Subject: Pilot chromatography column on a wheeled stand

We purify proteins at pilot scale and need a packed-bed chromatography column on its own wheeled stand. We would take 100 a year for our sites. It is a premium product: reliable runs matter more than the last saving.

A bed 300 mm high should hold at least 4 litres of resin, and we also run beds down to 100 mm. The beads are 45 µm and larger. We pour in up to 7.5 litres of slurry. We must see the whole bed and read its height to a centimetre. We run at up to 5 bar and pack at up to 7 bar. One person packs it with hand tools and the skid's pump; there is no compressed air. The skid's hoses end in 25 mm tri-clamp ferrules, and bled air goes off through a male luer.

For emptying and service, one person turns the column upside down on its stand, full or empty, with no more than 60 N at the hand. It must stay put upright, inverted and part way. Whatever is lifted off to open it may weigh 5 kg at most.

The bay is 850 mm wide and 750 mm deep, with the wheels pointing any way and the column swinging. Nothing may stand higher than 1.25 m. Two of us lift it over a sill, so 50 kg empty is the limit. It must not tip on our 10° ramp, and it must stand plumb on floors that fall 1 in 80.

It works between a 4 °C cold room and a 25 °C laboratory, with salt buffers and sodium hydroxide, is stored in 20% ethanol and wiped with 70%. It is never autoclaved.

You are a stainless machining and welding shop, and we won't pay for moulds or dies at this number.

**Design reasoning**

**Four litres, and room for the slurry**

Four litres at 300 mm needs a bore of 130 mm. I take 140 mm: 154 cm² × 30 cm = 4.6 litres, and 7.5 litres of slurry then stands 487 mm high. The piston that closes the bed, the adapter, gets 551 mm of travel, so 8.5 litres fit below it.

The usual way to press a bed is an adapter on a screwed rod through the lid. With 551 mm of travel, that rod would stand 551 mm above a lid at 1,077 mm, far over the 1.25 m limit. The skid has a pump, so I let liquid push the adapter instead. It enters above the adapter's seal by a side port, and a vent in the lid lets the air out first. Without a rod, the sample needs another way to the adapter: a bought PFA hose, coiled 3.7 turns at 54 mm radius. It holds about 1.25 m of hose, ample for the travel, and it parks in a funnel-shaped cup in the adapter and a matching one in the lid.

The tube must be clear. Acrylic would be lighter, but ethanol crazes it, so the tube is borosilicate glass, 160 mm outside. I design for 8 bar. The hoop stress is 0.8 × (80² + 70²)/(80² − 70²) = 6.0 MPa at the bore. At the upper mouth a lead-in thins the wall to 8.6 mm and the stress is 7.0 MPa, about what is commonly allowed for this glass. At the 7 bar asked for it is 6.2 MPa. To keep that margin, the wall can't be thinner.

The glass reaches into both flanges, so the seals round the bed and the adapter work on glass and the moving one crosses no joint between its parked place and the bed. UHMW-PE rings keep the ends off the steel. A 5 mm O-ring in a 4 mm gap holds the glass down and takes up 0.25 mm of length error either way.

**Holding 8 bar together**

Pressure can reach the 153 mm outside of that O-ring: 18,400 mm² × 0.8 MPa = 14.7 kN, or 2.45 kN on each of six tie rods. Their weakest section, where spanner flats cross the tapped hole, is 47 mm², so 52 MPa. Their M6 screws see 2,450/20.1 = 122 MPa. At three times the pressure that is 155 MPa in 316L and 366 MPa in A4-70 screws, both below yield. Four M8 screws hold the lid at 96 MPa each, and six M6 hold the bottom plate at 102 MPa.

**Spreading and sealing the flow**

Each end of the bed has a PP distributor with eight spokes and thirteen rings milled 1 mm deep; the last ring ends 2.9 mm from the wall. A bought 20 µm sintered PP mesh is fused to it, which holds back 45 µm beads. Both are PP so that they weld on a hot plate.

The adapter wipes the glass with a UHMW-PE scraper with two lands, each backed by an EPDM O-ring. The adapter body is PEEK, 139.6 mm across. A steel hub clamps body and distributor together, with the scraper shut in between, and takes the hose.

To open the column, a draw screw in the lid couples the parked adapter to it, so lid and adapter lift out as one. A 12.5 mm ledge gives the fingers a hold. Two of the lid screws, moved to tapped holes, jack the unit up 13 mm, which frees the scraper from the bore.

**A stand that swings in a narrow bay**

Two posts with the column between them would share the load, but the column would swing fore and aft, sweeping 725 mm of a 750 mm bay. One post behind the column, with the pivot running front to back, swings it sideways in the 850 mm width. The price is an overhang. A full column is about 39 kg, 179 mm ahead of the front bush: 69 N m, or 46 MPa in the 24.8 mm shaft. Two acetal bushes carry it without grease.

The pivot sits at 745 mm, near the column's middle. A sprung 10 mm pin drops into one of eight holes in a disc, so the column locks every 45°. I prefer that to a friction clamp, which can be left half tight.

The base is a crossbar and two legs in 3 mm box section, open at the front. Four bought 75 mm castors brake by pedal. Their M12 stems screw 5 mm up or down and are locked by nuts.

**Making a hundred a year**

With no moulds, the plastic pieces are turned and the distributor channels milled with one cutter width. Frame sections are sawn, drilled and TIG-welded, with breather holes in closed hollows; the legs are rolled first. Caps and brackets are laser-cut. Welding moves things, so the pivot sleeve and the lock's guide are bored afterwards in one set-up. Flanges and plates are turned, then electropolished. The glass is shrunk onto a polished mandrel, because the seal needs a true bore, then annealed and ground at the ends. Castors, mesh, hose, elbows, O-rings, clip, label and screws are bought.

**Putting it together**

The base, post and lock block are welded, bored and passivated, and the castors screwed in. The carrier, shaft, disc and handle are welded in a jig. The bushes are pressed in, the shaft slid through and retained, and the lock and its label fitted. The tube unit is built from the lower flange up: rods, glass with its rings, O-ring, upper flange, then lower distributor and bottom plate. It bolts to the lower bracket, and two spacers are faced to the gap left at the upper one. Last, the hose is fitted between lid and adapter, the draw screw couples the two, they are lowered in and screwed down, and the draw screw is undone. A water test follows.

**Against the brief**

- Bed volume: met, 4.6 litres at 300 mm. Beds of 100 to 300 mm: met. Slurry: met, 8.5 litres.
- Seeing the bed: met; it starts 5 mm above the lower flange, and two scales mark every centimetre from 50 to 460 mm, without numbers, so the marks are counted.
- Beads: met by the 20 µm mesh.
- 5 bar running, 7 bar packing: glass, rods and screws hold by the figures above; plates and joints are to be tested with water.
- Packing with the skid's pump, by one person: to be tested with resin.
- Connections: met, three tri-clamp 25 and a female luer.
- Turning by hand: to be tested. I estimate 5.6 N m of top-heaviness and 3.4 N m of bush friction when empty, so about 38 N at 238 mm, and a few newtons more when full. Emptying a 300 mm bed with the lid off is worse: about 11 N m bottom-heavy, so some 60 N there, right at the limit, but about 46 N at the handle's end bar, 311 mm out. That grip must be marked on the handle, which the model doesn't show yet.
- Staying put: met, every 45°; 11 N m at the holes' 64 mm radius is 170 N, or 2 MPa of shear in the pin.
- Lifted weight: met, about 3.2 kg, but a wet scraper needs about 150 N over the first millimetres. That is why the jacking holes are there.
- Bay: met, 739 × 652 mm with the castors at their worst; the swing takes 725 mm.
- Height: met, 1,101 mm upright and 1,107 mm while swinging.
- Mass: about 44 kg by estimate; to be weighed.
- Ramp: met by estimate. The centre of gravity is about 600 mm up and, with the castors at their worst, 150 mm inside the nearest wheel line, so it tips near 14°.
- Levelling: met; 1 in 80 across the diagonal is 9.5 mm with the castors at their worst, against 10 mm between castors.
- Temperature and liquids: the materials suit them; cold sealing is to be tested.
- No moulds or dies: met. Price: not costed.

There are three weak spots, and all stay open. Nothing mechanical locks the adapter on the bed; liquid shut in by the skid's valve holds it, and you have yet to say whether that will do for your runs. If the draw screw is left in during packing, I estimate that about 1.3 bar strips the distributor's thread; the screw's head stands 6.5 mm proud when it is free, as a sign. A sign can be missed, so before release the lid needs a device that bars pumping while the screw is in; the model has none. And an empty column wants to swing over, so one hand stays on the handle while the pin is out. A hand that slips would let it strike someone, so an engraved steel label, 30 × 20 mm and just above the knob, says to let go of the knob as soon as the column moves: the sprung pin then drops into the next hole and ends the swing within 45°. That catch is to be tested with the column closed and empty, and open with a 300 mm bed in it; first the blow on the pin has to be worked out.

design.py (build123d, millimetres) builds the pieces and their assembly, and ends with product, the parts list, where each made piece names the folder of its shop programs. Its other words: bodies: what moves as one, the first standing still; joins: how the copies of a body hold; joints: a tree, each at 0 in the pose drawn; after: joints that move first; holds_by: the pair that keeps a setting, or hand, or load; flexible: thin and springy; stops: copies that meet at the end of a range; springs: their two ends; order: each copy with the way it comes from, and how far; show: about six seconds of the product at work; comes_out: pulls right out; carries: the load of its use; yearly: how many are made in a year; spec: the ratings, loads, sizes and flows of such a product. Part 1 of 2:

FILE: design.py
"""Pilot chromatography column, 140 mm bore, on a wheeled pivot stand."""
from math import cos, radians, sin, sqrt, tan

from build123d import *


# Base and post
WALL, CORNER_R, CAP_T, CAP_BEVEL, BREATHER_D = 3, 3, 3.04, 1.5, 4
BASE_Z, BASE_H, BASE_W, CROSS_W = 130, 75, 618, 80
LEG_W, LEG_R, LEG_SWEEP, LEG_SPLAY = 55, 1975, 15.7, 6
BOSS_ANGLES, BOSS_D, BOSS_L, BOSS_RIM_D, BOSS_RIM_T = (6.7, -7.2), 22, 26, 26, 2
POST_W, POST_D, POST_TOP = 40, 80, 786
BASE_TOP = BASE_Z + BASE_H
LEG_MITRE = LEG_SPLAY + LEG_SWEEP / 2
LEG_X, LEG_Y = BASE_W / 2 - LEG_W / 2 - LEG_R, -CAP_T - LEG_R * sin(radians(LEG_MITRE))  # centre of the bow
CROSS_REAR, CROSS_FRONT = (LEG_X + sqrt((LEG_R - LEG_W / 2) ** 2 - (y - LEG_Y) ** 2) for y in (0, -CROSS_W))

# Castors, with M12 stems
WHEEL_D, WHEEL_W, TRAIL, HEAD_D, HEAD_Z, CASTOR_H = 75, 28, 28, 57, 84, 99
STEM_D, STEM_HEX_TOP, STEM_TOP, AXLE_D, NUT_T = 12, 117, 148, 8, 6
PEDAL_X, PEDAL_Z, PEDAL_W, PEDAL_SWING = 42, 83, 40, 12
SWIVELS = (178, 225, 18, 80)

# Pivot
PIVOT_Z, DISC_D, DISC_T, HUB_D, HUB_L = 745, 155, 10, 42, 30
SLEEVE_D, SLEEVE_BORE, SLEEVE_L, SLEEVE_Y = 33, 28, 85, 1  # bored after welding, in one set-up with the lock pin's guide
JOURNAL_D, JOURNAL_PLAY, END_PLAY, BUSH_L, BUSH_RIM_T, BUSH_PRESS = 25, 0.2, 0.3, 20, 2, 0.1  # pressing the bushes in halves the play
SEAT_D, SPIGOT_D, WELD_PLAY, RETAINER_D, RETAINER_T = 32, 24, 0.1, 32, 3
SHAFT_TAP, SHAFT_DRILL = 16, 20
INDEX_R, INDEX_N, INDEX_D, INDEX_DEPTH = 64, 8, 10.4, 6
DISC_Y = SLEEVE_Y - SLEEVE_L - BUSH_RIM_T
JOURNAL_L = SLEEVE_L + 2 * BUSH_RIM_T + END_PLAY

# Pivot lock; its lengths run backward from the lug's rear face
LUG_W, LUG_T, LUG_H, LUG_R, EYE_D, EYE_Z = 35, 25, 56, 8, 11, 39
GLAND_HEX_L, GLAND_L, KNOB_D, KNOB_L = 6, 23, 13, 20
GLAND_STUD, GLAND_BORE, GLAND_END, LOCK_PULL = 7, 8.3, 4, 7  # five pitches of thread are stronger than the hollow neck
PIN_D, PIN_PLAY, PIN_IN, PIN_STEM, PIN_THREAD = 10, 0.06, 5, 5, 7
KNOB_TAP, KNOB_DRILL = 8.5, 10.5
LUG_BORE_L, LUG_TAP = 11, 9
LABEL_W, LABEL_H, LABEL_T, LABEL_UP = 30, 20, 0.5, 22  # on the lug's rear face, clear above the gland
SPRING_D, SPRING_WIRE, SPRING_COILS, SPRING_FREE = 7.6, 0.9, 18, 45
LUG_Z, LOCK_Y, LOCK_Z = POST_TOP + CAP_T, LUG_T - POST_D, PIVOT_Z + INDEX_R
PIN_SEAT = -GLAND_STUD - LOCK_PULL
SPRING_L = GLAND_L - GLAND_END - PIN_SEAT

# Tube unit
COLUMN_Y, LOWER_Z, UPPER_Z = -275, 437, 1015
BORE, TUBE_D, FLANGE_D, FLANGE_T, EDGE = 140, 160, 235, 22, 0.5
RECESS_D, LOWER_SEAT, UPPER_SEAT = 163, 13, 24  # the glass reaches far enough into both flanges to carry every seal of bed and adapter
CUSHION_BORE, CUSHION_T, CUSHION_H, CUSHION_PLAY, CUSHION_GRIP = 153.4, 3.7, 6.7, 0.3, 0.1
TUBE_SEAL_D, TUBE_CORD, TUBE_GAP = 143, 5, 4  # this O-ring alone holds the glass down, and takes up 0.25 each way in the lengths
TUBE_SEAT_D, TUBE_SEAT_L, ARRIS, LEAD_IN, LOWER_LEAD, UPPER_LEAD = 159.4, 4, 0.3, 1.1, 2.3, 6  # ends ground true to the bore, with lead-ins for the seals
CORD, GAP, GROOVE_W = 3, 2.4, 4  # O-rings of 3 mm cord, squeezed 20%
ROD_D, ROD_N, ROD_R, FLATS_AF, FLATS_L, FLATS_DOWN = 10, 6, 104, 9, 10, 13
ROD_TAP, ROD_DRILL, SINK_D, SINK_H = 13, 16, 11, 6.2
SCALES, TICK_FIRST, TICK_N, TICK_PITCH, TICK_W, TICK_DEPTH = (270, 55), 50, 42, 10, 1.5, 0.1
SPARE_ANGLES = (45, 225)  # spare M10 holes for accessories
ROD_L = UPPER_Z - LOWER_Z - FLANGE_T
TUBE_Z = LOWER_Z + LOWER_SEAT + CUSHION_T
TUBE_L = UPPER_Z + UPPER_SEAT - TUBE_GAP - TUBE_Z

# Carrier and handle
CARRIER_W, CARRIER_D, BRACKET_T, BRACKET_W, SPACER_D, SPACER_T = 60, 30, 6.35, 84, 16, 6
BOLT_X, BOLT_Y, BRACKET_R = 30, 103, 97
HANDLE_D, HANDLE_W, HANDLE_H, HANDLE_R, HANDLE_Z, HANDLE_SEAM = 10, 120, 666, 20, 723, 0.5
STANDOFF_D, STANDOFF_Z = 8, 181
CARRIER_Y = DISC_Y - DISC_T - HUB_L - CARRIER_D / 2
CARRIER_TOP = UPPER_Z - SPACER_T - BRACKET_T
STANDOFF_L = (HANDLE_W - HANDLE_D - CARRIER_W) / 2

# Collar and top plate
COLLAR_D, COLLAR_H, NECK_D, NECK_H = 177, 45, 172, 31
PLINTH_D, PLINTH_H = 192, 6  # covers the hydraulic duct
TOP_T, TOP_STEP_D, TOP_STEP_H, TOP_SCREW_R, TOP_SCREW_N, TOP_SCREW_ANGLE, TOP_SCREW_L = 17, 152, 7, 80.5, 4, 39, 30
MOUTH_D, MOUTH_LEAD, TOP_SEAT_D, PLUG_D, PLUG_L = 141.6, 0.8, 149.4, 141.2, 6  # the scraper hangs free in the mouth, and air passes it; the lid seals on its face
COLLAR_TAP, COLLAR_DRILL, TOP_HOLE_D = 15, 17, 8.4
JACK_ANGLE = TOP_SCREW_ANGLE + 45  # two top screws, moved to tapped holes, jack the adapter out of the glass
ROOF_T = 12
ROOF_Z = TOP_T - ROOF_T
TOP_Z = UPPER_Z + COLLAR_H

# Ports. Ferrules are tri-clamp 25; fittings screw into M12 x 1 on an O-ring 12 x 1.5
FERRULE_D, FERRULE_EDGE, FERRULE_BACK, FERRULE_NECK, GASKET_D, GASKET_R = 25, 3.6, 20, 12, 20.2, 1.6
FERRULE_L, FERRULE_HEX_L, FEED_R = 21.5, 5, 36  # the process ferrules leave room for a clamp's wing nut
PORT_D, PORT_PITCH, INLET_STUD, VENT_STUD, PORT_SEAT_D, PORT_SEAT_H, FLOW_D = 12, 1, 14, 10, 15.5, 1.2, 3.2
FEED_SEAT_D, TIP_D = 7, 6.8  # each joint of the process line squeezes an O-ring 4 x 1.5 under its tip, ahead of the thread
HEX_AF, HEX_D, INLET_L, INLET_HEX_L, INLET_BAND, INLET_BORE, SPOT_D = 17, 19, 43, 14, (17, 24), 6, 20
INLET_FLOOR, INLET_TAP, DUCT_D, DUCT_Z, DUCT_ANGLE, DUCT_L = 88, 16, 3.5, 37, 40, 35
SPOT_R = FLANGE_D / 2 - EDGE
FERRULE_ROOT = FERRULE_EDGE + (FERRULE_D - FERRULE_NECK) / 2 * tan(radians(FERRULE_BACK))

# Vent valve; its mouth is a female luer
VENT_R, VENT_ANGLE, VENT_H, VENT_FLOOR, VENT_BORE, VENT_BORE_L, VENT_THREAD, VENT_WAY = 48, 0, 15, -6, 10, 7, 8, 2.5
VENT_HEAD_D, VENT_HEAD_Z, VENT_TOP, LUER_D, LUER_L, LUER_TAPER = 16, 16, 24, 4.29, 8, 0.06
VENT_NOSE_D, VENT_CROSS_D, VENT_CROSS_Z, VENT_THREAD_Z, VENT_LAND, VENT_GROOVE, VENT_ROOT, VENT_PLAY = 5.5, 1.5, -2.5, -1, 9, (10.5, 12.5), 7.5, 0.1

# Bottom plate, distributors and bed supports
BOTTOM_D, BOTTOM_T, BOTTOM_SEAT, BOTTOM_SCREW_R, BOTTOM_SCREW_N, DISC_PLAY = 192, 12, 9, 89, 6, 0.2
MESH_D, MESH_T, RIM_T = 139.4, 2, 2.5  # each mesh is fused to the rim and ribs of its distributor
CHANNEL_N, CHANNEL_W, CHANNEL_DEPTH, WELL_D, RING_FIRST, RING_PITCH, RING_N = 8, 3.175, 1, 12, 9.1, 4.7, 13
LOWER_DISTRIBUTOR_T, BOTTOM_ROOT, FOOT_D, FOOT_T, FOOT_SEAT_D = 16, 135.3, 145, 2, 146
CHANNEL_RINGS = [RING_FIRST + k * RING_PITCH for k in range(RING_N)]
BOTTOM_Z = LOWER_Z + BOTTOM_SEAT
BED_Z = BOTTOM_Z + LOWER_DISTRIBUTOR_T + MESH_T

# Adapter: rodless, parked in the top of the glass and fed by a coiled hose; its heights run from the back of its mesh
ADAPTER_D, ADAPTER_H, CUP_FLOOR, WINDOW_D, WINDOW_Z = 139.6, 37, 17, 4, 32.5
CUP_D, CUP_MOUTH = 118, 136.8  # cup and lid are funnels that gather the coil, with rims too narrow for it to lie on
DISTRIBUTOR_T, NOSE_D, NOSE_ROOT, NOSE_GROOVE_W = 8, 136, 132.2, 3.4
DISTRIBUTOR_ROOT = 132.4  # PP shrinks more in the cold than the body's PEEK
SCRAPER_BORE, SCRAPER_GRIP, SCRAPER_LEAD, LAND_W, WAIST_D = 136.4, 0.04, 0.6, 2.5, 139.4  # an O-ring under each land keeps it on the glass down to 2 C
SOCKET_D, SOCKET_TAP, SOCKET_FLOOR, HUB_SEAT_D = 20, 6.5, 5, 24
FEED_HUB_AF, FEED_HUB_H, HUB_THREAD, HUB_STUD, HUB_PORT_Z, HUB_WAY_TOP = 27, 30.5, 10, 9, 6.5, 8.3
ELBOW_THREAD, ELBOW_STUD, ELBOW_TAP, ELBOW_DEPTH, ELBOW_Z, ELBOW_D, ELBOW_L = 8, 5.5, 7, 9.5, 5, 11, 16
LIP_D, LIP_H, LIP_BORE = 3.2, 1, 2.2
HOSE_D, COIL_R, COIL_START, COIL_TURNS, COIL_LEAD_IN = 4.8, 54, 120, 3.7, 20
NOSE_Z = DISTRIBUTOR_T + NOSE_GROOVE_W
SCRAPER_H = NOSE_Z - RIM_T - DISC_PLAY
ADAPTER_Z = TOP_Z - PLUG_L - ADAPTER_H
STROKE = ADAPTER_Z - MESH_T - BED_Z
COIL_Z = ADAPTER_Z + CUP_FLOOR + HUB_PORT_Z
COIL_H = TOP_Z + ROOF_Z - ELBOW_Z - COIL_Z

# Draw screw: captive in the lid, it couples the parked adapter to it, so that both go in and out as one; head, thread and seal as on the vent screw
DRAW_TRAVEL, DRAW_TIP, DRAW_COLLAR, DRAW_GROOVE, CLIP_BORE, CLIP_D, CLIP_T, CLIP_PLAY = 6.5, -10.5, -2.5, (7.5, 9.5), 7, 14, 0.9, 0.05
DRAW_WELL_D, DRAW_WELL_Z, DRAW_TAP_Z, DRAW_FLOOR = 15, 20, 12.5, 11
DRAW_HEAD = ROOF_T + DRAW_TRAVEL, ROOF_T + DRAW_TRAVEL + VENT_TOP - VENT_HEAD_Z

CUT = Mode.SUBTRACT
FLIP, FORWARD, BACKWARD, SIDEWAYS = Rot(180, 0, 0), Rot(90, 0, 0), Rot(-90, 0, 0), Rot(0, 90, 0)


def polar(r, angle):
    return r * cos(radians(angle)), r * sin(radians(angle))


def circle_of(r, n, start=0):
    return [polar(r, start + 360 * k / n) for k in range(n)]


ROD_PLACES = circle_of(ROD_R, ROD_N)
BOTTOM_PLACES = circle_of(BOTTOM_SCREW_R, BOTTOM_SCREW_N, 30)
TOP_PLACES = circle_of(TOP_SCREW_R, TOP_SCREW_N, TOP_SCREW_ANGLE)
JACK_PLACES = circle_of(TOP_SCREW_R, 2, JACK_ANGLE)
BOLT_PLACES = [(-BOLT_X, BOLT_Y), (BOLT_X, BOLT_Y)]
SPARE_PLACES = [polar(ROD_R, a) for a in SPARE_ANGLES]
BOSS_PLACES = {side: [polar(LEG_R, side * a) for a in BOSS_ANGLES] for side in (1, -1)}
VENT_PLACE, FEED_PLACE = polar(VENT_R, VENT_ANGLE), (0, FEED_R)
LEG_ENDS = [Plane((*polar(LEG_R, s * LEG_SWEEP / 2), 0), x_dir=polar(1, -s * LEG_SPLAY), z_dir=polar(1, s * (90 - LEG_SPLAY))) for s in (1, -1)]
DUCT = Plane((0, -MOUTH_D / 2, DUCT_Z), z_dir=(0, *polar(-1, DUCT_ANGLE)))
HUB_PORT = Pos(0, -FEED_HUB_AF / 2, HUB_PORT_Z) * FORWARD


class Round(BasePartObject):
    """A cylinder or ring of diameter d on the z axis, from z0 up to z1."""

    def __init__(self, d, z0, z1, bore=0, mode=Mode.ADD):
        with BuildPart() as p:
            with BuildSketch(Plane.XY.offset(z0)):
                Circle(d / 2)
                if bore:
                    Circle(bore / 2, mode=CUT)
            extrude(amount=z1 - z0)
        super().__init__(p.part, mode=mode)


def rims(p, d, *heights):
    """The round edges of diameter d at these heights."""
    return [e for e in p.edges().filter_by(GeomType.CIRCLE) if abs(2 * e.radius - d) < 0.001 and any(abs(e.arc_center.Z - z) < 0.001 for z in heights)]


def box_section(w, h):
    with BuildSketch() as s:
        RectangleRounded(w, h, CORNER_R)
        Rectangle(w - 2 * WALL, h - 2 * WALL, mode=CUT)
    return s.sketch


def end_cap(w, h):
    """Its weld is ground to a bevel."""
    with BuildPart() as p:
        Box(w, h, CAP_T, align=(Align.CENTER, Align.CENTER, Align.MIN))
        chamfer(p.edges().group_by(Axis.Z)[-1], CAP_BEVEL)
        with BuildSketch():
            RectangleRounded(w, h, CORNER_R)
        extrude(amount=CAP_T, mode=Mode.INTERSECT)
    return p.part


def ferrule(foot, face):
    """Tri-clamp 25 on its neck, between these heights."""
    with BuildPart() as p:
        with BuildSketch(Plane.XZ):
            Polygon((0, foot), (FERRULE_NECK / 2, foot), (FERRULE_NECK / 2, face - FERRULE_ROOT), (FERRULE_D / 2, face - FERRULE_EDGE), (FERRULE_D / 2, face), (0, face), align=None)
            with Locations((GASKET_D / 2, face)):
                Circle(GASKET_R, mode=CUT)
        revolve(axis=Axis.Z)
    return p.part


def cone(foot, top, length):
    with BuildPart() as p:
        Cone(foot / 2, top / 2, length, align=(Align.CENTER, Align.CENTER, Align.MIN))
    return p.part


def fitting(stud, hexagon):
    """A hexagon on z = 0 with an M12 x 1 stud and its relief below."""
    with BuildPart() as p:
        with BuildSketch():
            RegularPolygon(HEX_AF / 2, 6, major_radius=False)
            Circle(HEX_D / 2, mode=Mode.INTERSECT)
        extrude(amount=hexagon)
        Round(PORT_D, -stud, 0)
        Round(PORT_D, -2 * PORT_PITCH, 0, PORT_D - 1.4 * PORT_PITCH, CUT)
        chamfer(rims(p, PORT_D, -stud), 0.7)
    return p.part


# ---- Stand

def make_crossbar():
    with BuildPart() as p:
        with BuildSketch(Plane.YZ):
            add(box_section(CROSS_W, BASE_H))
        extrude(amount=CROSS_FRONT, both=True)
        with BuildSketch():
            Polygon((-CROSS_FRONT, -CROSS_W / 2), (CROSS_FRONT, -CROSS_W / 2), (CROSS_REAR, CROSS_W / 2), (-CROSS_REAR, CROSS_W / 2), align=None)
        extrude(amount=BASE_H, both=True, mode=Mode.INTERSECT)
        Hole(BREATHER_D / 2)  # vents crossbar and post for welding
    return p.part


def bowed_leg(side):
    """Rolled about the z axis and mitred alike at both ends."""
    with BuildPart() as p:
        with BuildSketch(Plane.XZ.rotated((0, 0, -LEG_SWEEP))):
            with Locations((LEG_R, 0)):
                add(box_section(LEG_W, BASE_H))
        revolve(axis=Axis.Z, revolution_arc=2 * LEG_SWEEP)
        for end in LEG_ENDS:
            split(bisect_by=end, keep=Keep.BOTTOM)
        with Locations(*BOSS_PLACES[side]):
            Round(BOSS_D, -BASE_H / 2, 0, mode=CUT)
    return p.part


def make_right_leg():
    return bowed_leg(1)


def make_left_leg():
    return bowed_leg(-1)


def make_leg_cap():
    return end_cap(LEG_W / cos(radians(LEG_MITRE)) - WELD_PLAY, BASE_H)


def make_castor_boss():
    with BuildPart() as p:
        Round(BOSS_RIM_D, -BOSS_RIM_T, 0)
        Round(BOSS_D - WELD_PLAY, 0, BOSS_L)
        chamfer(rims(p, BOSS_D - WELD_PLAY, BOSS_L), 1)
        Hole(STEM_D / 2)  # M12
    return p.part


def make_post():
    with BuildPart() as p:
        extrude(box_section(POST_W, POST_D), POST_TOP - BASE_TOP)
        with Locations(Pos(Z=PIVOT_Z - BASE_TOP) * FORWARD):
            Hole(SLEEVE_D / 2)
    return p.part


def make_post_cap():
    return end_cap(POST_W, POST_D)


# ---- Pivot and lock

def make_pivot_sleeve():
    with BuildPart() as p:
        Round(SLEEVE_D - WELD_PLAY, 0, SLEEVE_L, SLEEVE_BORE)
        chamfer(rims(p, SLEEVE_BORE, 0, SLEEVE_L), EDGE)
    return p.part


def make_pivot_bush():
    with BuildPart() as p:
        Round(SLEEVE_D, -BUSH_RIM_T, 0)
        Round(SLEEVE_BORE + BUSH_PRESS, 0, BUSH_L)
        Hole(JOURNAL_D / 2)
        chamfer(rims(p, SLEEVE_BORE + BUSH_PRESS, BUSH_L) + rims(p, JOURNAL_D, -BUSH_RIM_T), EDGE)
    return p.part


def make_pivot_shaft():
    hub_end = DISC_T + HUB_L
    with BuildPart() as p:
        Round(JOURNAL_D - JOURNAL_PLAY, -JOURNAL_L, 0)
        Round(SEAT_D - WELD_PLAY, 0, DISC_T)
        Round(HUB_D, DISC_T, hub_end)
        Round(SPIGOT_D - WELD_PLAY, hub_end, hub_end + CARRIER_D)
        chamfer(rims(p, JOURNAL_D - JOURNAL_PLAY, -JOURNAL_L) + rims(p, SPIGOT_D - WELD_PLAY, hub_end + CARRIER_D), 1)
        with Locations(Pos(Z=-JOURNAL_L) * FLIP):
            CounterBoreHole(6.8 / 2, 8 / 2, SHAFT_TAP, SHAFT_DRILL)  # M8
    return p.part


def make_index_disc():
    with BuildPart() as p:
        Round(DISC_D, 0, DISC_T, SEAT_D)
        chamfer(rims(p, DISC_D, 0, DISC_T) + rims(p, SEAT_D, DISC_T), EDGE)
        with PolarLocations(INDEX_R, INDEX_N):
            Hole(INDEX_D / 2, INDEX_DEPTH)
    return p.part


def make_retaining_washer():
    with BuildPart() as p:
        Round(RETAINER_D, 0, RETAINER_T, 8.4)
        chamfer(rims(p, RETAINER_D, RETAINER_T), 1)
    return p.part


def make_lock_lug():
    with BuildPart() as p:
        Box(LUG_W, LUG_T, LUG_H, align=(Align.CENTER, Align.MAX, Align.MIN))
        fillet(p.edges().filter_by(Axis.Y).group_by(Axis.Z)[-1], LUG_R)
        with Locations(Pos(0, -LUG_T / 2, EYE_Z) * SIDEWAYS):
            Hole(EYE_D / 2)
        with Locations(Pos(Z=LOCK_Z - LUG_Z) * BACKWARD):
            CounterBoreHole((PORT_D - PORT_PITCH) / 2, PORT_D / 2, LUG_TAP, LUG_BORE_L)
            Hole(PIN_D / 2)
    return p.part


def make_lock_gland():
    with BuildPart() as p:
        add(fitting(GLAND_STUD, GLAND_HEX_L))
        Round(KNOB_D, GLAND_HEX_L, GLAND_L)
        chamfer(rims(p, KNOB_D, GLAND_L), EDGE)
        Round(GLAND_BORE, -GLAND_STUD, GLAND_L - GLAND_END, mode=CUT)
        Hole((PIN_STEM + 0.2) / 2)
    return p.part


def make_lock_pin():
    tip = DISC_Y - PIN_IN - LOCK_Y
    with BuildPart() as p:
        Round(PIN_D - PIN_PLAY, tip, PIN_SEAT)
        Round(PIN_STEM, PIN_SEAT, GLAND_L + PIN_THREAD)  # M5 at its end
        chamfer(rims(p, PIN_D - PIN_PLAY, tip) + rims(p, PIN_STEM, GLAND_L + PIN_THREAD), EDGE)
    return p.part


def make_lock_spring():
    with BuildPart() as p:
        Round(SPRING_D, 0, SPRING_L, SPRING_D - 2 * SPRING_WIRE)
    return p.part


def make_lock_knob():
    with BuildPart() as p:
        Round(KNOB_D, 0, KNOB_L)  # knurled
        chamfer(rims(p, KNOB_D, 0, KNOB_L), EDGE)
        with Locations(FLIP):
            CounterBoreHole(4.2 / 2, PIN_STEM / 2, KNOB_TAP, KNOB_DRILL)  # M5
    return p.part


# ---- Carrier

def make_carrier():
    with BuildPart() as p:
        extrude(box_section(CARRIER_W, CARRIER_D), CARRIER_TOP - LOWER_Z)
        with Locations(Pos(Z=PIVOT_Z - LOWER_Z) * FORWARD):
            Hole(SPIGOT_D / 2)
        with Locations(Pos(0, CARRIER_D / 2, 2 * BREATHER_D) * BACKWARD):
            Hole(BREATHER_D / 2, 2 * WALL)  # vents it for welding, low down and away from spills
    return p.part


def make_bracket():
    """Closes an end of the carrier and reaches under a flange; its origin is on the column's axis."""
    middle = CARRIER_Y - COLUMN_Y
    back, front = middle + CARRIER_D / 2, middle - CARRIER_D / 2
    with BuildPart() as p:
        with BuildSketch() as s:
            half = [(BRACKET_W / 2, BORE / 2), (BRACKET_W / 2, front), (CARRIER_W / 2 + 1, back)]
            Polygon(*half, *[(-x, y) for x, y in reversed(half)], align=None)
            Circle(BRACKET_R, mode=CUT)
            fillet(s.vertices(), CORNER_R)
        extrude(amount=BRACKET_T)
        with Locations(*BOLT_PLACES):
            Hole(9 / 2)
    return p.part


def make_spacer():
    """Faced to the gap that the welded carrier leaves under the upper flange."""
    with BuildPart() as p:
        Round(SPACER_D, 0, SPACER_T, 8.4)
    return p.part


def make_handle():
    """A loop, butt-welded in the middle of its top."""
    x, y = HANDLE_W / 2, HANDLE_H / 2
    with BuildPart() as p:
        with BuildLine() as path:
            FilletPolyline((HANDLE_SEAM / 2, y), (x, y), (x, -y), (-x, -y), (-x, y), (-HANDLE_SEAM / 2, y), radius=HANDLE_R)
        with BuildSketch(Plane((HANDLE_SEAM / 2, y, 0), z_dir=(1, 0, 0))):
            Circle(HANDLE_D / 2)
        sweep(path=path.line)
    return p.part


def make_standoff():
    with BuildPart() as p:
        Round(STANDOFF_D, 0, STANDOFF_L)
    return p.part


# ---- Tube unit

def make_glass_tube():
    with BuildPart() as p:
        Round(TUBE_SEAT_D, 0, TUBE_L, BORE)
        Round(TUBE_D, TUBE_SEAT_L, TUBE_L - TUBE_SEAT_L, BORE)
        chamfer(rims(p, TUBE_SEAT_D, 0, TUBE_L), ARRIS)
        for end, length in ((Pos(), LOWER_LEAD), (Pos(Z=TUBE_L) * FLIP, UPPER_LEAD)):
            add(end * cone(BORE + 2 * LEAD_IN, BORE, length), mode=CUT)
        with Locations(*[Rot(Z=a) * Pos(TUBE_D / 2, 0, z) for a in SCALES for z in tick_heights()]):
            Box(2 * TICK_DEPTH, 2 * TICK_PITCH, TICK_W, mode=CUT)  # polished flats that run out along the hoop stress
    return p.part


def tick_heights():
    """Whole centimetres of bed height, from the tube's lower end."""
    return [BED_Z - TUBE_Z + TICK_FIRST + k * TICK_PITCH for k in range(TICK_N)]


def make_cushion():
    """Pushed on each end of the glass, it centres it and keeps it off the steel; the upper one backs the O-ring and stays clear of its seat."""
    with BuildPart() as p:
        Round(RECESS_D - CUSHION_PLAY, 0, CUSHION_H, CUSHION_BORE)
        Round(TUBE_SEAT_D - CUSHION_GRIP, CUSHION_T, CUSHION_H, mode=CUT)
        chamfer(rims(p, RECESS_D - CUSHION_PLAY, 0), EDGE)
    return p.part


def make_tie_rod():
    with BuildPart() as p:
        Round(ROD_D, 0, ROD_L)
        with Locations(FLIP, Pos(Z=ROD_L)):
            CounterBoreHole(5 / 2, 6 / 2, ROD_TAP, ROD_DRILL)  # M6
        with Locations(*[(s * ROD_D / 2, 0, ROD_L - FLATS_DOWN) for s in (1, -1)]):
            Box(ROD_D - FLATS_AF, ROD_D, FLATS_L, mode=CUT)
    return p.part


def make_lower_flange():
    with BuildPart() as p:
        Round(FLANGE_D, 0, FLANGE_T, MOUTH_D)
        Round(RECESS_D, LOWER_SEAT, FLANGE_T, mode=CUT)
        Round(BOTTOM_D + DISC_PLAY, 0, BOTTOM_SEAT, mode=CUT)
        Round(FOOT_SEAT_D, 0, BOTTOM_SEAT + FOOT_T, mode=CUT)
        chamfer(rims(p, FLANGE_D, 0, FLANGE_T) + rims(p, BOTTOM_D + DISC_PLAY, 0), EDGE)
        with Locations(*[Pos(xy) * FLIP for xy in ROD_PLACES]):
            CounterBoreHole(6.6 / 2, SINK_D / 2, SINK_H)
        with Locations(*BOTTOM_PLACES):
            Hole(6 / 2)  # M6
        with Locations(*BOLT_PLACES):
            Hole(8 / 2)  # M8
    return p.part


def make_upper_flange():
    with BuildPart() as p:
        Round(FLANGE_D, 0, FLANGE_T)
        add(Pos(Z=FLANGE_T) * cone(PLINTH_D, PLINTH_D - 2 * PLINTH_H, PLINTH_H))
        Round(NECK_D, FLANGE_T, NECK_H)
        Round(COLLAR_D, NECK_H, COLLAR_H)
        Hole(MOUTH_D / 2)
        Round(RECESS_D, 0, UPPER_SEAT, mode=CUT)
        Round(TOP_SEAT_D, COLLAR_H - GAP, COLLAR_H, mode=CUT)
        chamfer(rims(p, MOUTH_D, COLLAR_H - GAP), MOUTH_LEAD)
        chamfer(rims(p, FLANGE_D, 0, FLANGE_T) + rims(p, COLLAR_D, COLLAR_H) + rims(p, RECESS_D, 0) + rims(p, MOUTH_D, UPPER_SEAT), EDGE)
        with Locations(*[(*xy, FLANGE_T) for xy in ROD_PLACES]):
            CounterBoreHole(6.6 / 2, SINK_D / 2, SINK_H)
        with Locations(*BOLT_PLACES):
            Hole(8 / 2)  # M8
        with Locations(*SPARE_PLACES):
            Hole(10 / 2)  # M10
        with Locations(*[(*xy, COLLAR_H) for xy in TOP_PLACES]):
            CounterBoreHole(6.8 / 2, 8 / 2, COLLAR_TAP, COLLAR_DRILL)  # M8
        with Locations(Pos(0, -SPOT_R, FLANGE_T / 2) * FORWARD):
            Round(SPOT_D, 0, 1, mode=CUT)
            Hole(PORT_SEAT_D / 2, PORT_SEAT_H)
            CounterBoreHole((PORT_D - PORT_PITCH) / 2, PORT_D / 2, INLET_TAP, SPOT_R - INLET_FLOOR)
        with Locations(DUCT):
            Round(DUCT_D, -3, DUCT_L, mode=CUT)  # opens above the glass
    return p.part


def make_hydraulic_inlet():
    with BuildPart() as p:
        add(fitting(INLET_STUD, INLET_HEX_L))
        add(ferrule(INLET_HEX_L, INLET_L))
        Round(HEX_AF, *INLET_BAND)
        Hole(INLET_BORE / 2)
    return p.part


# ---- End pieces and adapter

def make_bottom_plate():
    """Its inner face is z = 0."""
    with BuildPart() as p:
        Round(BOTTOM_D, 0, BOTTOM_T, PORT_D)  # M12 x 1
        chamfer(rims(p, BOTTOM_D, 0, BOTTOM_T), EDGE)
        with Locations(*[(*xy, BOTTOM_T) for xy in BOTTOM_PLACES]):
            CounterBoreHole(6.6 / 2, SINK_D / 2, SINK_H)
    return p.part


def process_ferrule(stud):
    with BuildPart() as p:
        add(fitting(stud, FERRULE_HEX_L))
        add(ferrule(FERRULE_HEX_L, FERRULE_L))
        Hole(FLOW_D / 2)
    return p.part


def make_outlet_ferrule():
    return process_ferrule(BOTTOM_T)


def elbow_port():
    """Down from z = 0. The lip on its floor backs the O-ring against the hydraulic pressure outside it."""
    with BuildPart() as p:
        Round(ELBOW_THREAD, -ELBOW_TAP, 0)  # M8 x 1
        Round(FEED_SEAT_D, -ELBOW_DEPTH, 0)
        Round(LIP_D, -ELBOW_DEPTH, LIP_H - ELBOW_DEPTH, mode=CUT)
    return p.part


def make_inlet_ferrule():
    with BuildPart() as p:
        add(process_ferrule(ROOF_T))
        Round(FEED_SEAT_D, -ROOF_T, FERRULE_HEX_L, LIP_BORE)
        add(Pos(Z=-ROOF_T) * FLIP * elbow_port(), mode=CUT)
    return p.part


def channels():
    """Spokes and close rings spread the flow from the middle to the wall, behind the mesh."""
    with BuildSketch() as s:
        for r in reversed(CHANNEL_RINGS):
            Circle(r + CHANNEL_W / 2)
            Circle(r - CHANNEL_W / 2, mode=CUT)
        with PolarLocations(CHANNEL_RINGS[-1] / 2, CHANNEL_N):
            Rectangle(CHANNEL_RINGS[-1], CHANNEL_W)
        Circle(WELL_D / 2)
    return s.sketch


def make_lower_distributor():
    """Plugs the glass, with its O-ring just under the mesh; its foot lets it in one way only."""
    back = LOWER_DISTRIBUTOR_T
    with BuildPart() as p:
        Round(MESH_D, 0, back)
        Round(FOOT_D, back - FOOT_T, back)
        Round(BORE, RIM_T, RIM_T + GROOVE_W, BOTTOM_ROOT, CUT)
        with Locations((0, 0, back)):
            CounterBoreHole(FLOW_D / 2, FEED_SEAT_D / 2, PORT_SEAT_H)
        extrude(channels(), CHANNEL_DEPTH, mode=CUT)
    return p.part


def make_upper_distributor():
    """Its rim carries the scraper; the feed hub screws into its socket and draws it against the adapter body."""
    with BuildPart() as p:
        Round(MESH_D, 0, RIM_T)
        Round(DISTRIBUTOR_ROOT, RIM_T, DISTRIBUTOR_T)
        Round(NOSE_D, RIM_T + NOSE_GROOVE_W, DISTRIBUTOR_T)
        Round(SOCKET_D, DISTRIBUTOR_T, CUP_FLOOR - DISC_PLAY)
        Round(HUB_THREAD, SOCKET_TAP, CUP_FLOOR, mode=CUT)  # M10 x 1
        Round(HUB_THREAD - PORT_PITCH, SOCKET_FLOOR, CUP_FLOOR, mode=CUT)
        Round(FEED_SEAT_D, RIM_T, CUP_FLOOR, mode=CUT)
        Hole(FLOW_D / 2)
        extrude(channels(), CHANNEL_DEPTH, mode=CUT)
    return p.part


def make_adapter_body():
    with BuildPart() as p:
        Round(NOSE_ROOT, DISTRIBUTOR_T, NOSE_Z)
        Round(ADAPTER_D, NOSE_Z, ADAPTER_H)
        chamfer(rims(p, ADAPTER_D, ADAPTER_H), ARRIS)
        add(Pos(Z=ADAPTER_H) * FLIP * cone(CUP_MOUTH, CUP_D, ADAPTER_H - CUP_FLOOR), mode=CUT)
        with Locations((0, 0, CUP_FLOOR)):
            CounterBoreHole((SOCKET_D + DISC_PLAY) / 2, HUB_SEAT_D / 2, PORT_SEAT_H)
        with Locations(Pos(Z=WINDOW_Z) * FORWARD):
            Hole(WINDOW_D / 2)  # lets hydraulic liquid into the cup
    return p.part


def make_scraper():
    """Shut in between distributor and adapter body, it wipes and seals the glass with two lands."""
    with BuildPart() as p:
        Round(BORE + SCRAPER_GRIP, 0, SCRAPER_H, SCRAPER_BORE)
        Round(BORE + SCRAPER_GRIP, LAND_W, SCRAPER_H - LAND_W, WAIST_D, CUT)
        chamfer(rims(p, SCRAPER_BORE, 0, SCRAPER_H), SCRAPER_LEAD)
    return p.part


def make_feed_hub():
    """Clamps the adapter together, leads the hose to its middle and takes the draw screw."""
    tip = RIM_T + PORT_SEAT_H - CUP_FLOOR
    with BuildPart() as p:
        with BuildSketch():
            RegularPolygon(FEED_HUB_AF / 2, 6, major_radius=False)
        extrude(amount=FEED_HUB_H)
        Round(HUB_THREAD, -HUB_STUD, 0)  # M10 x 1
        Round(HUB_THREAD, -2 * PORT_PITCH, 0, HUB_THREAD - 1.4 * PORT_PITCH, CUT)
        chamfer(rims(p, HUB_THREAD, -HUB_STUD), 0.7)
        Round(TIP_D, tip, 0)
        Round(FLOW_D, tip, HUB_WAY_TOP, mode=CUT)
        Round(DRAW_WELL_D, DRAW_WELL_Z, FEED_HUB_H, mode=CUT)
        Round(VENT_THREAD, DRAW_TAP_Z, FEED_HUB_H, mode=CUT)  # M8 x 1
        Round(VENT_THREAD - PORT_PITCH, DRAW_FLOOR, FEED_HUB_H, mode=CUT)
        add(HUB_PORT * elbow_port(), mode=CUT)
        with Locations(HUB_PORT):
            Hole(LIP_BORE / 2, FEED_HUB_AF / 2)
    return p.part


def make_top_plate():
    with BuildPart() as p:
        Round(PLUG_D, -PLUG_L, 0)
        Round(TOP_STEP_D, 0, TOP_STEP_H)
        Round(COLLAR_D, TOP_STEP_H, TOP_T)
        add(Pos(Z=-PLUG_L) * cone(CUP_MOUTH, CUP_D, PLUG_L + ROOF_Z), mode=CUT)
        Hole(VENT_BORE / 2)
        chamfer(rims(p, COLLAR_D, TOP_STEP_H, TOP_T) + rims(p, PLUG_D, -PLUG_L) + rims(p, VENT_BORE, TOP_T), EDGE)
        with Locations(*TOP_PLACES):
            Hole(TOP_HOLE_D / 2)
        with Locations(*JACK_PLACES):
            Hole(8 / 2)  # M8
        with Locations((*VENT_PLACE, TOP_T), (*FEED_PLACE, TOP_T)):
            CounterBoreHole(PORT_D / 2, PORT_SEAT_D / 2, PORT_SEAT_H)
    return p.part


def make_draw_screw():
    """Drawn back, with its clip under the lid at z = 0."""
    with BuildPart() as p:
        Round(VENT_THREAD, DRAW_TIP, DRAW_COLLAR)  # M8 x 1
        Round(VENT_THREAD, DRAW_COLLAR - 2 * PORT_PITCH, DRAW_COLLAR, VENT_THREAD - 1.4 * PORT_PITCH, CUT)
        Round(VENT_BORE - VENT_PLAY, DRAW_COLLAR, DRAW_HEAD[0])
        Round(VENT_BORE, -CLIP_T - CLIP_PLAY, 0, CLIP_BORE, CUT)
        Round(VENT_BORE, *DRAW_GROOVE, VENT_ROOT, CUT)
        Round(VENT_HEAD_D, *DRAW_HEAD)  # knurled
        chamfer(rims(p, VENT_HEAD_D, *DRAW_HEAD) + rims(p, VENT_THREAD, DRAW_TIP), EDGE)
    return p.part


def make_vent_body():
    with BuildPart() as p:
        add(fitting(VENT_STUD, VENT_H))
        Round(VENT_BORE, VENT_H - VENT_BORE_L, VENT_H, mode=CUT)
        Round(VENT_THREAD, VENT_FLOOR + 2, VENT_H, mode=CUT)  # M8 x 1
        Round(VENT_THREAD - PORT_PITCH, VENT_FLOOR, VENT_H, mode=CUT)
        Hole(VENT_WAY / 2)
        chamfer(rims(p, VENT_BORE, VENT_H), EDGE)
    return p.part


def make_vent_screw():
    """Its cone shuts the body's hole; one turn lets air through the cross hole to the luer mouth."""
    way, nose = VENT_WAY / 2, VENT_NOSE_D / 2
    with BuildPart() as p:
        with BuildSketch(Plane.XZ):
            Polygon((0, VENT_FLOOR - EDGE), (way - EDGE, VENT_FLOOR - EDGE), (nose, VENT_FLOOR + nose - way), (nose, 0), (0, 0), align=None)
        revolve(axis=Axis.Z)
        Round(VENT_THREAD, VENT_THREAD_Z, VENT_LAND)  # M8 x 1
        Round(VENT_THREAD, VENT_LAND - 2 * PORT_PITCH, VENT_LAND, VENT_THREAD - 1.4 * PORT_PITCH, CUT)
        Round(VENT_BORE - VENT_PLAY, VENT_LAND, VENT_HEAD_Z)
        Round(VENT_BORE, *VENT_GROOVE, VENT_ROOT, CUT)
        Round(VENT_HEAD_D, VENT_HEAD_Z, VENT_TOP)  # knurled
        chamfer(rims(p, VENT_HEAD_D, VENT_HEAD_Z, VENT_TOP) + rims(p, VENT_THREAD, VENT_THREAD_Z), EDGE)
        with BuildSketch(Plane.XZ):  # female luer
            Polygon((0, VENT_TOP - LUER_L), ((LUER_D - LUER_TAPER * LUER_L) / 2, VENT_TOP - LUER_L), (LUER_D / 2, VENT_TOP), (0, VENT_TOP), align=None)
        revolve(axis=Axis.Z, mode=CUT)
        Round(VENT_WAY, VENT_CROSS_Z, VENT_TOP, mode=CUT)
        with Locations(Pos(Z=VENT_CROSS_Z) * FORWARD):
            Hole(VENT_CROSS_D / 2)
    return p.part


# ---- Bought parts

def make_cap_screw(d, length):
    head, key = {6: (10, 5), 8: (13, 6)}[d]
    with BuildPart() as p:
        Round(d, -length, 0)
        Round(head, 0, d)
        chamfer(rims(p, head, d), d / 10)
        with BuildSketch(Plane.XY.offset(d)):
            RegularPolygon(key / 2, 6, major_radius=False)
        extrude(amount=-0.55 * d, mode=CUT)
    return p.part


def make_bracket_bolt(length):
    with BuildPart() as p:
        with BuildSketch():
            RegularPolygon(13 / 2, 6, major_radius=False)
        extrude(amount=5.3)
        Round(8, -length, 0)
    return p.part


def make_pivot_screw():
    with BuildPart() as p:
        Round(14, 0, 4.4)
        fillet(rims(p, 14, 4.4), 3.7)
        Round(8, -16, 0)
        with BuildSketch(Plane.XY.offset(4.4)):
            RegularPolygon(5 / 2, 6, major_radius=False)
        extrude(amount=-2.6, mode=CUT)
    return p.part


def make_castor_nut():
    with BuildPart() as p:
        with BuildSketch():
            RegularPolygon(18 / 2, 6, major_radius=False)
            Circle(STEM_D / 2, mode=CUT)
        extrude(amount=NUT_T)
    return p.part


def make_o_ring(bore, cord):
    """At the bore that it is stretched to."""
    with BuildPart() as p:
        Torus((bore + cord) / 2, cord / 2)
    return p.part


def make_mesh():
    with BuildPart() as p:
        Round(MESH_D, -MESH_T, 0)
    return p.part


def make_draw_clip():
    with BuildPart() as p:
        Round(CLIP_D, 0, CLIP_T, CLIP_BORE)
        Box(CLIP_D, 0.85 * CLIP_BORE, CLIP_D, align=(Align.MIN, Align.CENTER, Align.CENTER), mode=CUT)
    return p.part


def make_elbow():
    """A banjo: its outlet is pointed first, then its hollow bolt is tightened."""
    tip = PORT_SEAT_H - ELBOW_DEPTH
    with BuildPart() as p:
        Round(ELBOW_D, 0, ELBOW_D)
        Round(ELBOW_THREAD, -ELBOW_STUD, 0)
        Round(TIP_D, tip, 0)
        with Locations(Pos(Z=ELBOW_Z) * SIDEWAYS):
            Round(HOSE_D + 2, 0, ELBOW_L)
            Round(9, ELBOW_L / 2, ELBOW_L)  # compression nut
            Round(HOSE_D, ELBOW_D / 2, ELBOW_L, mode=CUT)
            Round(3, 0, ELBOW_L, mode=CUT)
        Round(FLOW_D, tip, ELBOW_Z + 2, mode=CUT)
        with BuildSketch(Plane.XY.offset(ELBOW_D)):
            RegularPolygon(4 / 2, 6, major_radius=False)
        extrude(amount=-2.5, mode=CUT)
    return p.part


def make_coiled_hose():
    """Leaves one elbow, swings out to the coil, and swings in again to the other."""
    x = FEED_HUB_AF / 2 + ELBOW_Z
    with BuildLine() as path:
        coil = Helix(COIL_H / COIL_TURNS, COIL_H, COIL_R, mode=Mode.PRIVATE).rotate(Axis.Z, COIL_START)
        add(coil)
        first = Line((x, ELBOW_D / 2, 0), (x, COIL_LEAD_IN, 0))
        last = Line((COIL_LEAD_IN, FEED_R, COIL_H), (ELBOW_D / 2, FEED_R, COIL_H))
        for a, b in ((first, coil), (coil, last)):
            Spline(a @ 1, b @ 0, tangents=(a % 1, b % 0), tangent_scalars=(1.2, 1.2))
    ends = [Plane(line @ t, x_dir=(0, 0, 1), z_dir=line % t) for line, t in ((first, 0), (last, 1))]
    walls = [Shell.sweep((ends[0] * Circle(d / 2)).wire(), path.wire()) for d in (HOSE_D, FLOW_D)]
    mouths = [end * (Circle(HOSE_D / 2) - Circle(FLOW_D / 2)) for end in ends]
    return Solid(Shell([face for skin in walls + mouths for face in skin.faces()]))


def make_lock_label():
    with BuildPart() as p:
        with BuildSketch():
            RectangleRounded(LABEL_W, LABEL_H, CORNER_R)
        extrude(amount=LABEL_T)
    return p.part


def make_castor_stem():
    with BuildPart() as p:
        Round(HEAD_D - 1, HEAD_Z, CASTOR_H - 1)
        fillet(rims(p, HEAD_D - 1, CASTOR_H - 1), 10)
        Round(28, CASTOR_H - 1, CASTOR_H)
        with BuildSketch(Plane.XY.offset(CASTOR_H)):
            RegularPolygon(13 / 2, 6, major_radius=False)
        extrude(amount=STEM_HEX_TOP - CASTOR_H)
        Round(STEM_D, STEM_HEX_TOP, STEM_TOP)
    return p.part


def make_castor_fork():
    roof, foot, tail, cheek = WHEEL_D + 2, 25, 49, WHEEL_W / 2 + 4
    with BuildPart() as p:
        for inset, mode in ((0, Mode.ADD), (2, CUT)):
            for z, nose, r, half in ((foot, 14, cheek, cheek), (roof, 0, HEAD_D / 2, PEDAL_W / 2 + 3)):
                with BuildSketch(Plane.XY.offset(z)):
                    with BuildLine():
                        Polyline((nose, r - inset), (tail + inset, half - inset), (tail + inset, inset - half), (nose, inset - r))
                        ThreePointArc((nose, inset - r), (nose - r + inset, 0), (nose, r - inset))
                    make_face()
            loft(ruled=True, mode=mode)
        with BuildSketch(Plane.XZ) as side:
            Polygon((-30, roof), (-30, 74), (0, 60), (18, 27), (39, 27), (37, 63), (tail - 1, 69), (tail - 1, roof), align=None)
            fillet(side.vertices().group_by(Axis.Y)[0], 9)
            fillet(side.vertices().sort_by_distance((0, 60))[0], 40)
        extrude(amount=HEAD_D, both=True, mode=Mode.INTERSECT)
        Round(HEAD_D + 1, roof, HEAD_Z)
        fillet(rims(p, HEAD_D + 1, HEAD_Z), 3)
        with Locations((0, 0, roof)):
            Box(tail - 1, PEDAL_W + 7, HEAD_Z - roof - 1, align=(Align.MIN, Align.CENTER, Align.MIN))
        with Locations(Pos(PEDAL_X, 0, PEDAL_Z) * FORWARD):
            Cylinder(5, PEDAL_W + 7)
            Box(16, 16, PEDAL_W + 0.6, mode=CUT)
            Cylinder(2, PEDAL_W + 9)
        with Locations(Pos(TRAIL, 0, WHEEL_D / 2) * FORWARD):
            Round(AXLE_D, -cheek - 9, cheek)
            Round(13, -cheek - 6, -WHEEL_W / 2 - 0.3)
            Round(13, WHEEL_W / 2 + 0.3, cheek + 4)
    return p.part


def make_castor_wheel():
    with BuildPart() as p:
        Round(WHEEL_D, 0, WHEEL_W / 2, AXLE_D + 0.2)
        fillet(rims(p, WHEEL_D, WHEEL_W / 2), 8)
        Round(54, WHEEL_W / 2 - 1, WHEEL_W / 2, 20, CUT)
        Round(44, WHEEL_W / 2 - 3, WHEEL_W / 2, 20, CUT)
        mirror(about=Plane.XY)
    return p.part


def make_castor_pedal():
    """Tread, release tab and brake shoe, about their pin."""
    with BuildPart() as p:
        with BuildSketch():
            Circle(4.5)
            Polygon((0, -4), (10, -8), (26, -6), (44, 0), (44, 3), (26, -1), (10, -1), align=None)
            Polygon((0, 4), (2, -3), (27, 2), (28, 6), (21, 8), (16, 14), (12, 13), align=None)
        extrude(amount=PEDAL_W / 2, both=True)
        with BuildSketch():
            Polygon((12, -6), (14, -22), (24, -28), (27, -18), (20, -14), (20, -6), align=None)
            with Locations(Rot(Z=PEDAL_SWING) * Pos(TRAIL - PEDAL_X, WHEEL_D / 2 - PEDAL_Z)):
                Circle(WHEEL_D / 2, mode=CUT)
        extrude(amount=9, both=True)
        Hole(2.1)
    return p.part


# ---- Places

def on_column(z, xy=(0, 0)):
    return Pos(xy[0], COLUMN_Y + xy[1], z)


def on_pivot(y):
    return Pos(0, y, PIVOT_Z)


def point(place):
    return list(place.position)


def copies(name, n):
    return [f"{name}-{k + 1}" for k in range(n)]

LEGS = [Pos(LEG_X, LEG_Y, BASE_Z + BASE_H / 2) * Rot(Z=LEG_SPLAY), Pos(-LEG_X, LEG_Y, BASE_Z + BASE_H / 2) * Rot(Z=180 - LEG_SPLAY)]
FEET = [(leg * Pos(xy)).position for leg, side in zip(LEGS, BOSS_PLACES) for xy in BOSS_PLACES[side]]
CASTORS = [Pos(foot.X, foot.Y) * Rot(Z=a) for foot, a in zip(FEET, SWIVELS)]
AXLE, PEDAL = Pos(TRAIL, 0, WHEEL_D / 2) * FORWARD, Pos(PEDAL_X, 0, PEDAL_Z) * FORWARD
LOCK = Pos(0, LOCK_Y, LOCK_Z) * BACKWARD
INLET = on_column(UPPER_Z + FLANGE_T / 2, (0, -SPOT_R)) * FORWARD
VENT = on_column(TOP_Z + TOP_T, VENT_PLACE)
FEED = on_column(TOP_Z + TOP_T, FEED_PLACE)
DRAW = on_column(TOP_Z + ROOF_Z)
ADAPTER, BED_SUPPORT = on_column(ADAPTER_Z), on_column(BED_Z - MESH_T) * FLIP
FEED_HUB = ADAPTER * Pos(Z=CUP_FLOOR) * Rot(Z=90)
ELBOWS = [FEED_HUB * HUB_PORT, FEED * Pos(Z=-ROOF_T) * FLIP]
FEED_SEATS = [*[elbow * Pos(Z=-ELBOW_DEPTH) for elbow in ELBOWS], ADAPTER * Pos(Z=RIM_T), on_column(BOTTOM_Z)]

if __name__ == "__main__":
    assembly = Compound(children=[
        Pos(0, -CROSS_W / 2, BASE_Z + BASE_H / 2) * make_crossbar(),  # Crossbar-1
        LEGS[0] * make_right_leg(),  # Right leg-1
        LEGS[1] * make_left_leg(),  # Left leg-1
        *[leg * end.location * make_leg_cap() for leg in LEGS for end in LEG_ENDS],  # Leg cap
        *[c * Pos(Z=BASE_Z) * make_castor_boss() for c in CASTORS],  # Castor boss
        *[c * Pos(Z=BASE_Z - BOSS_RIM_T - NUT_T) * make_castor_nut() for c in CASTORS],  # Castor nut
        *[c * make_castor_stem() for c in CASTORS],  # Castor stem
        *[c * make_castor_fork() for c in CASTORS],  # Castor fork
        *[c * AXLE * make_castor_wheel() for c in CASTORS],  # Castor wheel
        *[c * PEDAL * make_castor_pedal() for c in CASTORS],  # Castor pedal
        Pos(0, -POST_D / 2, BASE_TOP) * make_post(),  # Post-1
        Pos(0, -POST_D / 2, POST_TOP) * make_post_cap(),  # Post cap-1
        on_pivot(SLEEVE_Y) * FORWARD * make_pivot_sleeve(),  # Pivot sleeve-1
        on_pivot(SLEEVE_Y) * FORWARD * make_pivot_bush(),  # Pivot bush-1
        on_pivot(SLEEVE_Y - SLEEVE_L) * BACKWARD * make_pivot_bush(),  # Pivot bush-2
        on_pivot(DISC_Y) * FORWARD * make_pivot_shaft(),  # Pivot shaft-1
        on_pivot(DISC_Y) * FORWARD * make_index_disc(),  # Index disc-1
        on_pivot(DISC_Y + JOURNAL_L) * BACKWARD * make_retaining_washer(),  # Retaining washer-1
        on_pivot(DISC_Y + JOURNAL_L + RETAINER_T) * BACKWARD * make_pivot_screw(),  # Pivot screw-1
        Pos(0, LOCK_Y, LUG_Z) * make_lock_lug(),  # Lock lug-1
        LOCK * make_lock_gland(),  # Lock gland-1
        LOCK * make_lock_pin(),  # Lock pin-1
        LOCK * Pos(Z=PIN_SEAT) * make_lock_spring(),  # Lock spring-1
        LOCK * Pos(Z=GLAND_L) * make_lock_knob(),  # Lock knob-1
        LOCK * Pos(0, -LABEL_UP, 0) * make_lock_label(),  # Lock label-1
        Pos(0, CARRIER_Y, LOWER_Z) * make_carrier(),  # Carrier-1
        *[on_column(z) * make_bracket() for z in (LOWER_Z - BRACKET_T, CARRIER_TOP)],  # Bracket
        *[on_column(UPPER_Z - SPACER_T, xy) * make_spacer() for xy in BOLT_PLACES],  # Spacer
        *[on_column(z, xy) * FLIP * make_bracket_bolt(25) for z in (LOWER_Z - BRACKET_T, CARRIER_TOP) for xy in BOLT_PLACES],  # Bracket bolt
        Pos(0, CARRIER_Y, HANDLE_Z) * FORWARD * make_handle(),  # Handle-1
        *[Pos(s * CARRIER_W / 2, CARRIER_Y, HANDLE_Z + t * STANDOFF_Z) * Rot(Y=s * 90) * make_standoff() for s in (1, -1) for t in (1, -1)],  # Standoff
        on_column(LOWER_Z) * make_lower_flange(),  # Lower flange-1
        on_column(UPPER_Z) * make_upper_flange(),  # Upper flange-1
        on_column(TUBE_Z) * make_glass_tube(),  # Glass tube-1
        on_column(LOWER_Z + LOWER_SEAT) * make_cushion(),  # Cushion-1
        on_column(TUBE_Z + TUBE_L + CUSHION_T) * FLIP * make_cushion(),  # Cushion-2
        on_column(TUBE_Z + TUBE_L + TUBE_GAP / 2) * make_o_ring(TUBE_SEAL_D, TUBE_CORD),  # Flange seal-1
        *[on_column(LOWER_Z + FLANGE_T, xy) * make_tie_rod() for xy in ROD_PLACES],  # Tie rod
        *[face * Pos(*xy, -SINK_H) * make_cap_screw(6, 25) for face in (on_column(LOWER_Z) * FLIP, on_column(UPPER_Z + FLANGE_T)) for xy in ROD_PLACES],  # Rod screw
        BED_SUPPORT * make_mesh(),  # Lower mesh-1
        BED_SUPPORT * make_lower_distributor(),  # Lower distributor-1
        BED_SUPPORT * Pos(Z=RIM_T + GROOVE_W / 2) * make_o_ring(BOTTOM_ROOT, CORD),  # Bottom seal-1
        on_column(BOTTOM_Z) * FLIP * make_bottom_plate(),  # Bottom plate-1
        on_column(BOTTOM_Z - BOTTOM_T) * FLIP * make_outlet_ferrule(),  # Outlet ferrule-1
        *[on_column(BOTTOM_Z - BOTTOM_T + SINK_H, xy) * FLIP * make_cap_screw(6, 16) for xy in BOTTOM_PLACES],  # Bottom screw
        INLET * make_hydraulic_inlet(),  # Hydraulic inlet-1
        *[port * Pos(Z=-PORT_SEAT_H / 2) * make_o_ring(12, 1.5) for port in (INLET, VENT, FEED)],  # Port seal
        ADAPTER * make_adapter_body(),  # Adapter body-1
        ADAPTER * Pos(Z=RIM_T) * make_scraper(),  # Scraper-1
        ADAPTER * make_mesh(),  # Upper mesh-1
        ADAPTER * make_upper_distributor(),  # Upper distributor-1
        ADAPTER * Pos(Z=RIM_T + NOSE_GROOVE_W / 2) * make_o_ring(DISTRIBUTOR_ROOT, 2.5),  # Scraper seal-1
        ADAPTER * Pos(Z=NOSE_Z - NOSE_GROOVE_W / 2) * make_o_ring(NOSE_ROOT, 2.5),  # Adapter seal-1
        FEED_HUB * make_feed_hub(),  # Feed hub-1
        FEED_HUB * Pos(Z=-PORT_SEAT_H / 2) * make_o_ring(SOCKET_D, 1.5),  # Hub seal-1
        *[seat * Pos(Z=PORT_SEAT_H / 2) * make_o_ring(4, 1.5) for seat in FEED_SEATS],  # Feed seal
        *[elbow * make_elbow() for elbow in ELBOWS],  # Elbow
        on_column(COIL_Z) * make_coiled_hose(),  # Coiled hose-1
        on_column(TOP_Z) * make_top_plate(),  # Top plate-1
        on_column(TOP_Z - GAP / 2) * make_o_ring(PLUG_D, CORD),  # Top seal-1
        *[on_column(TOP_Z + TOP_T, xy) * make_cap_screw(8, TOP_SCREW_L) for xy in TOP_PLACES],  # Top screw
        FEED * make_inlet_ferrule(),  # Inlet ferrule-1
        DRAW * make_draw_screw(),  # Draw screw-1
        DRAW * Pos(Z=sum(DRAW_GROOVE) / 2) * make_o_ring(VENT_ROOT, 1.5),  # Draw seal-1
        DRAW * Pos(Z=-CLIP_T) * make_draw_clip(),  # Draw clip-1
        VENT * make_vent_body(),  # Vent body-1
        VENT * make_vent_screw(),  # Vent screw-1
        VENT * Pos(Z=sum(VENT_GROOVE) / 2) * make_o_ring(VENT_ROOT, 1.5),  # Vent seal-1
    ])

STEEL = "stainless steel 316L"
UP, DOWN, FRONT, BACK, RIGHT, LEFT = [0, 0, 1], [0, 0, -1], [0, -1, 0], [0, 1, 0], [1, 0, 0], [-1, 0, 0]
CASTOR = "stainless swivel castor 75 mm, 75 kg, M12 stem, total brake with 60 N pedal"
A4, EPDM = {"material": STEEL, "finish": "stainless steel"}, {"material": "rubber EPDM", "finish": "black rubber"}
UNSCREW, DRAW_TURN, LIFT_OUT = 11 * 360, DRAW_TRAVEL / PORT_PITCH * 360, TOP_Z - ADAPTER_Z + MESH_T


def made(name, material=STEEL, finish="polished stainless steel", *threads):
    return {name: {"folder": name.lower().replace(" ", "_"), "material": material, "finish": finish, **({"threads": list(threads)} if threads else {})}}


def threaded(name, *threads):
    return made(name, STEEL, "polished stainless steel", *threads)
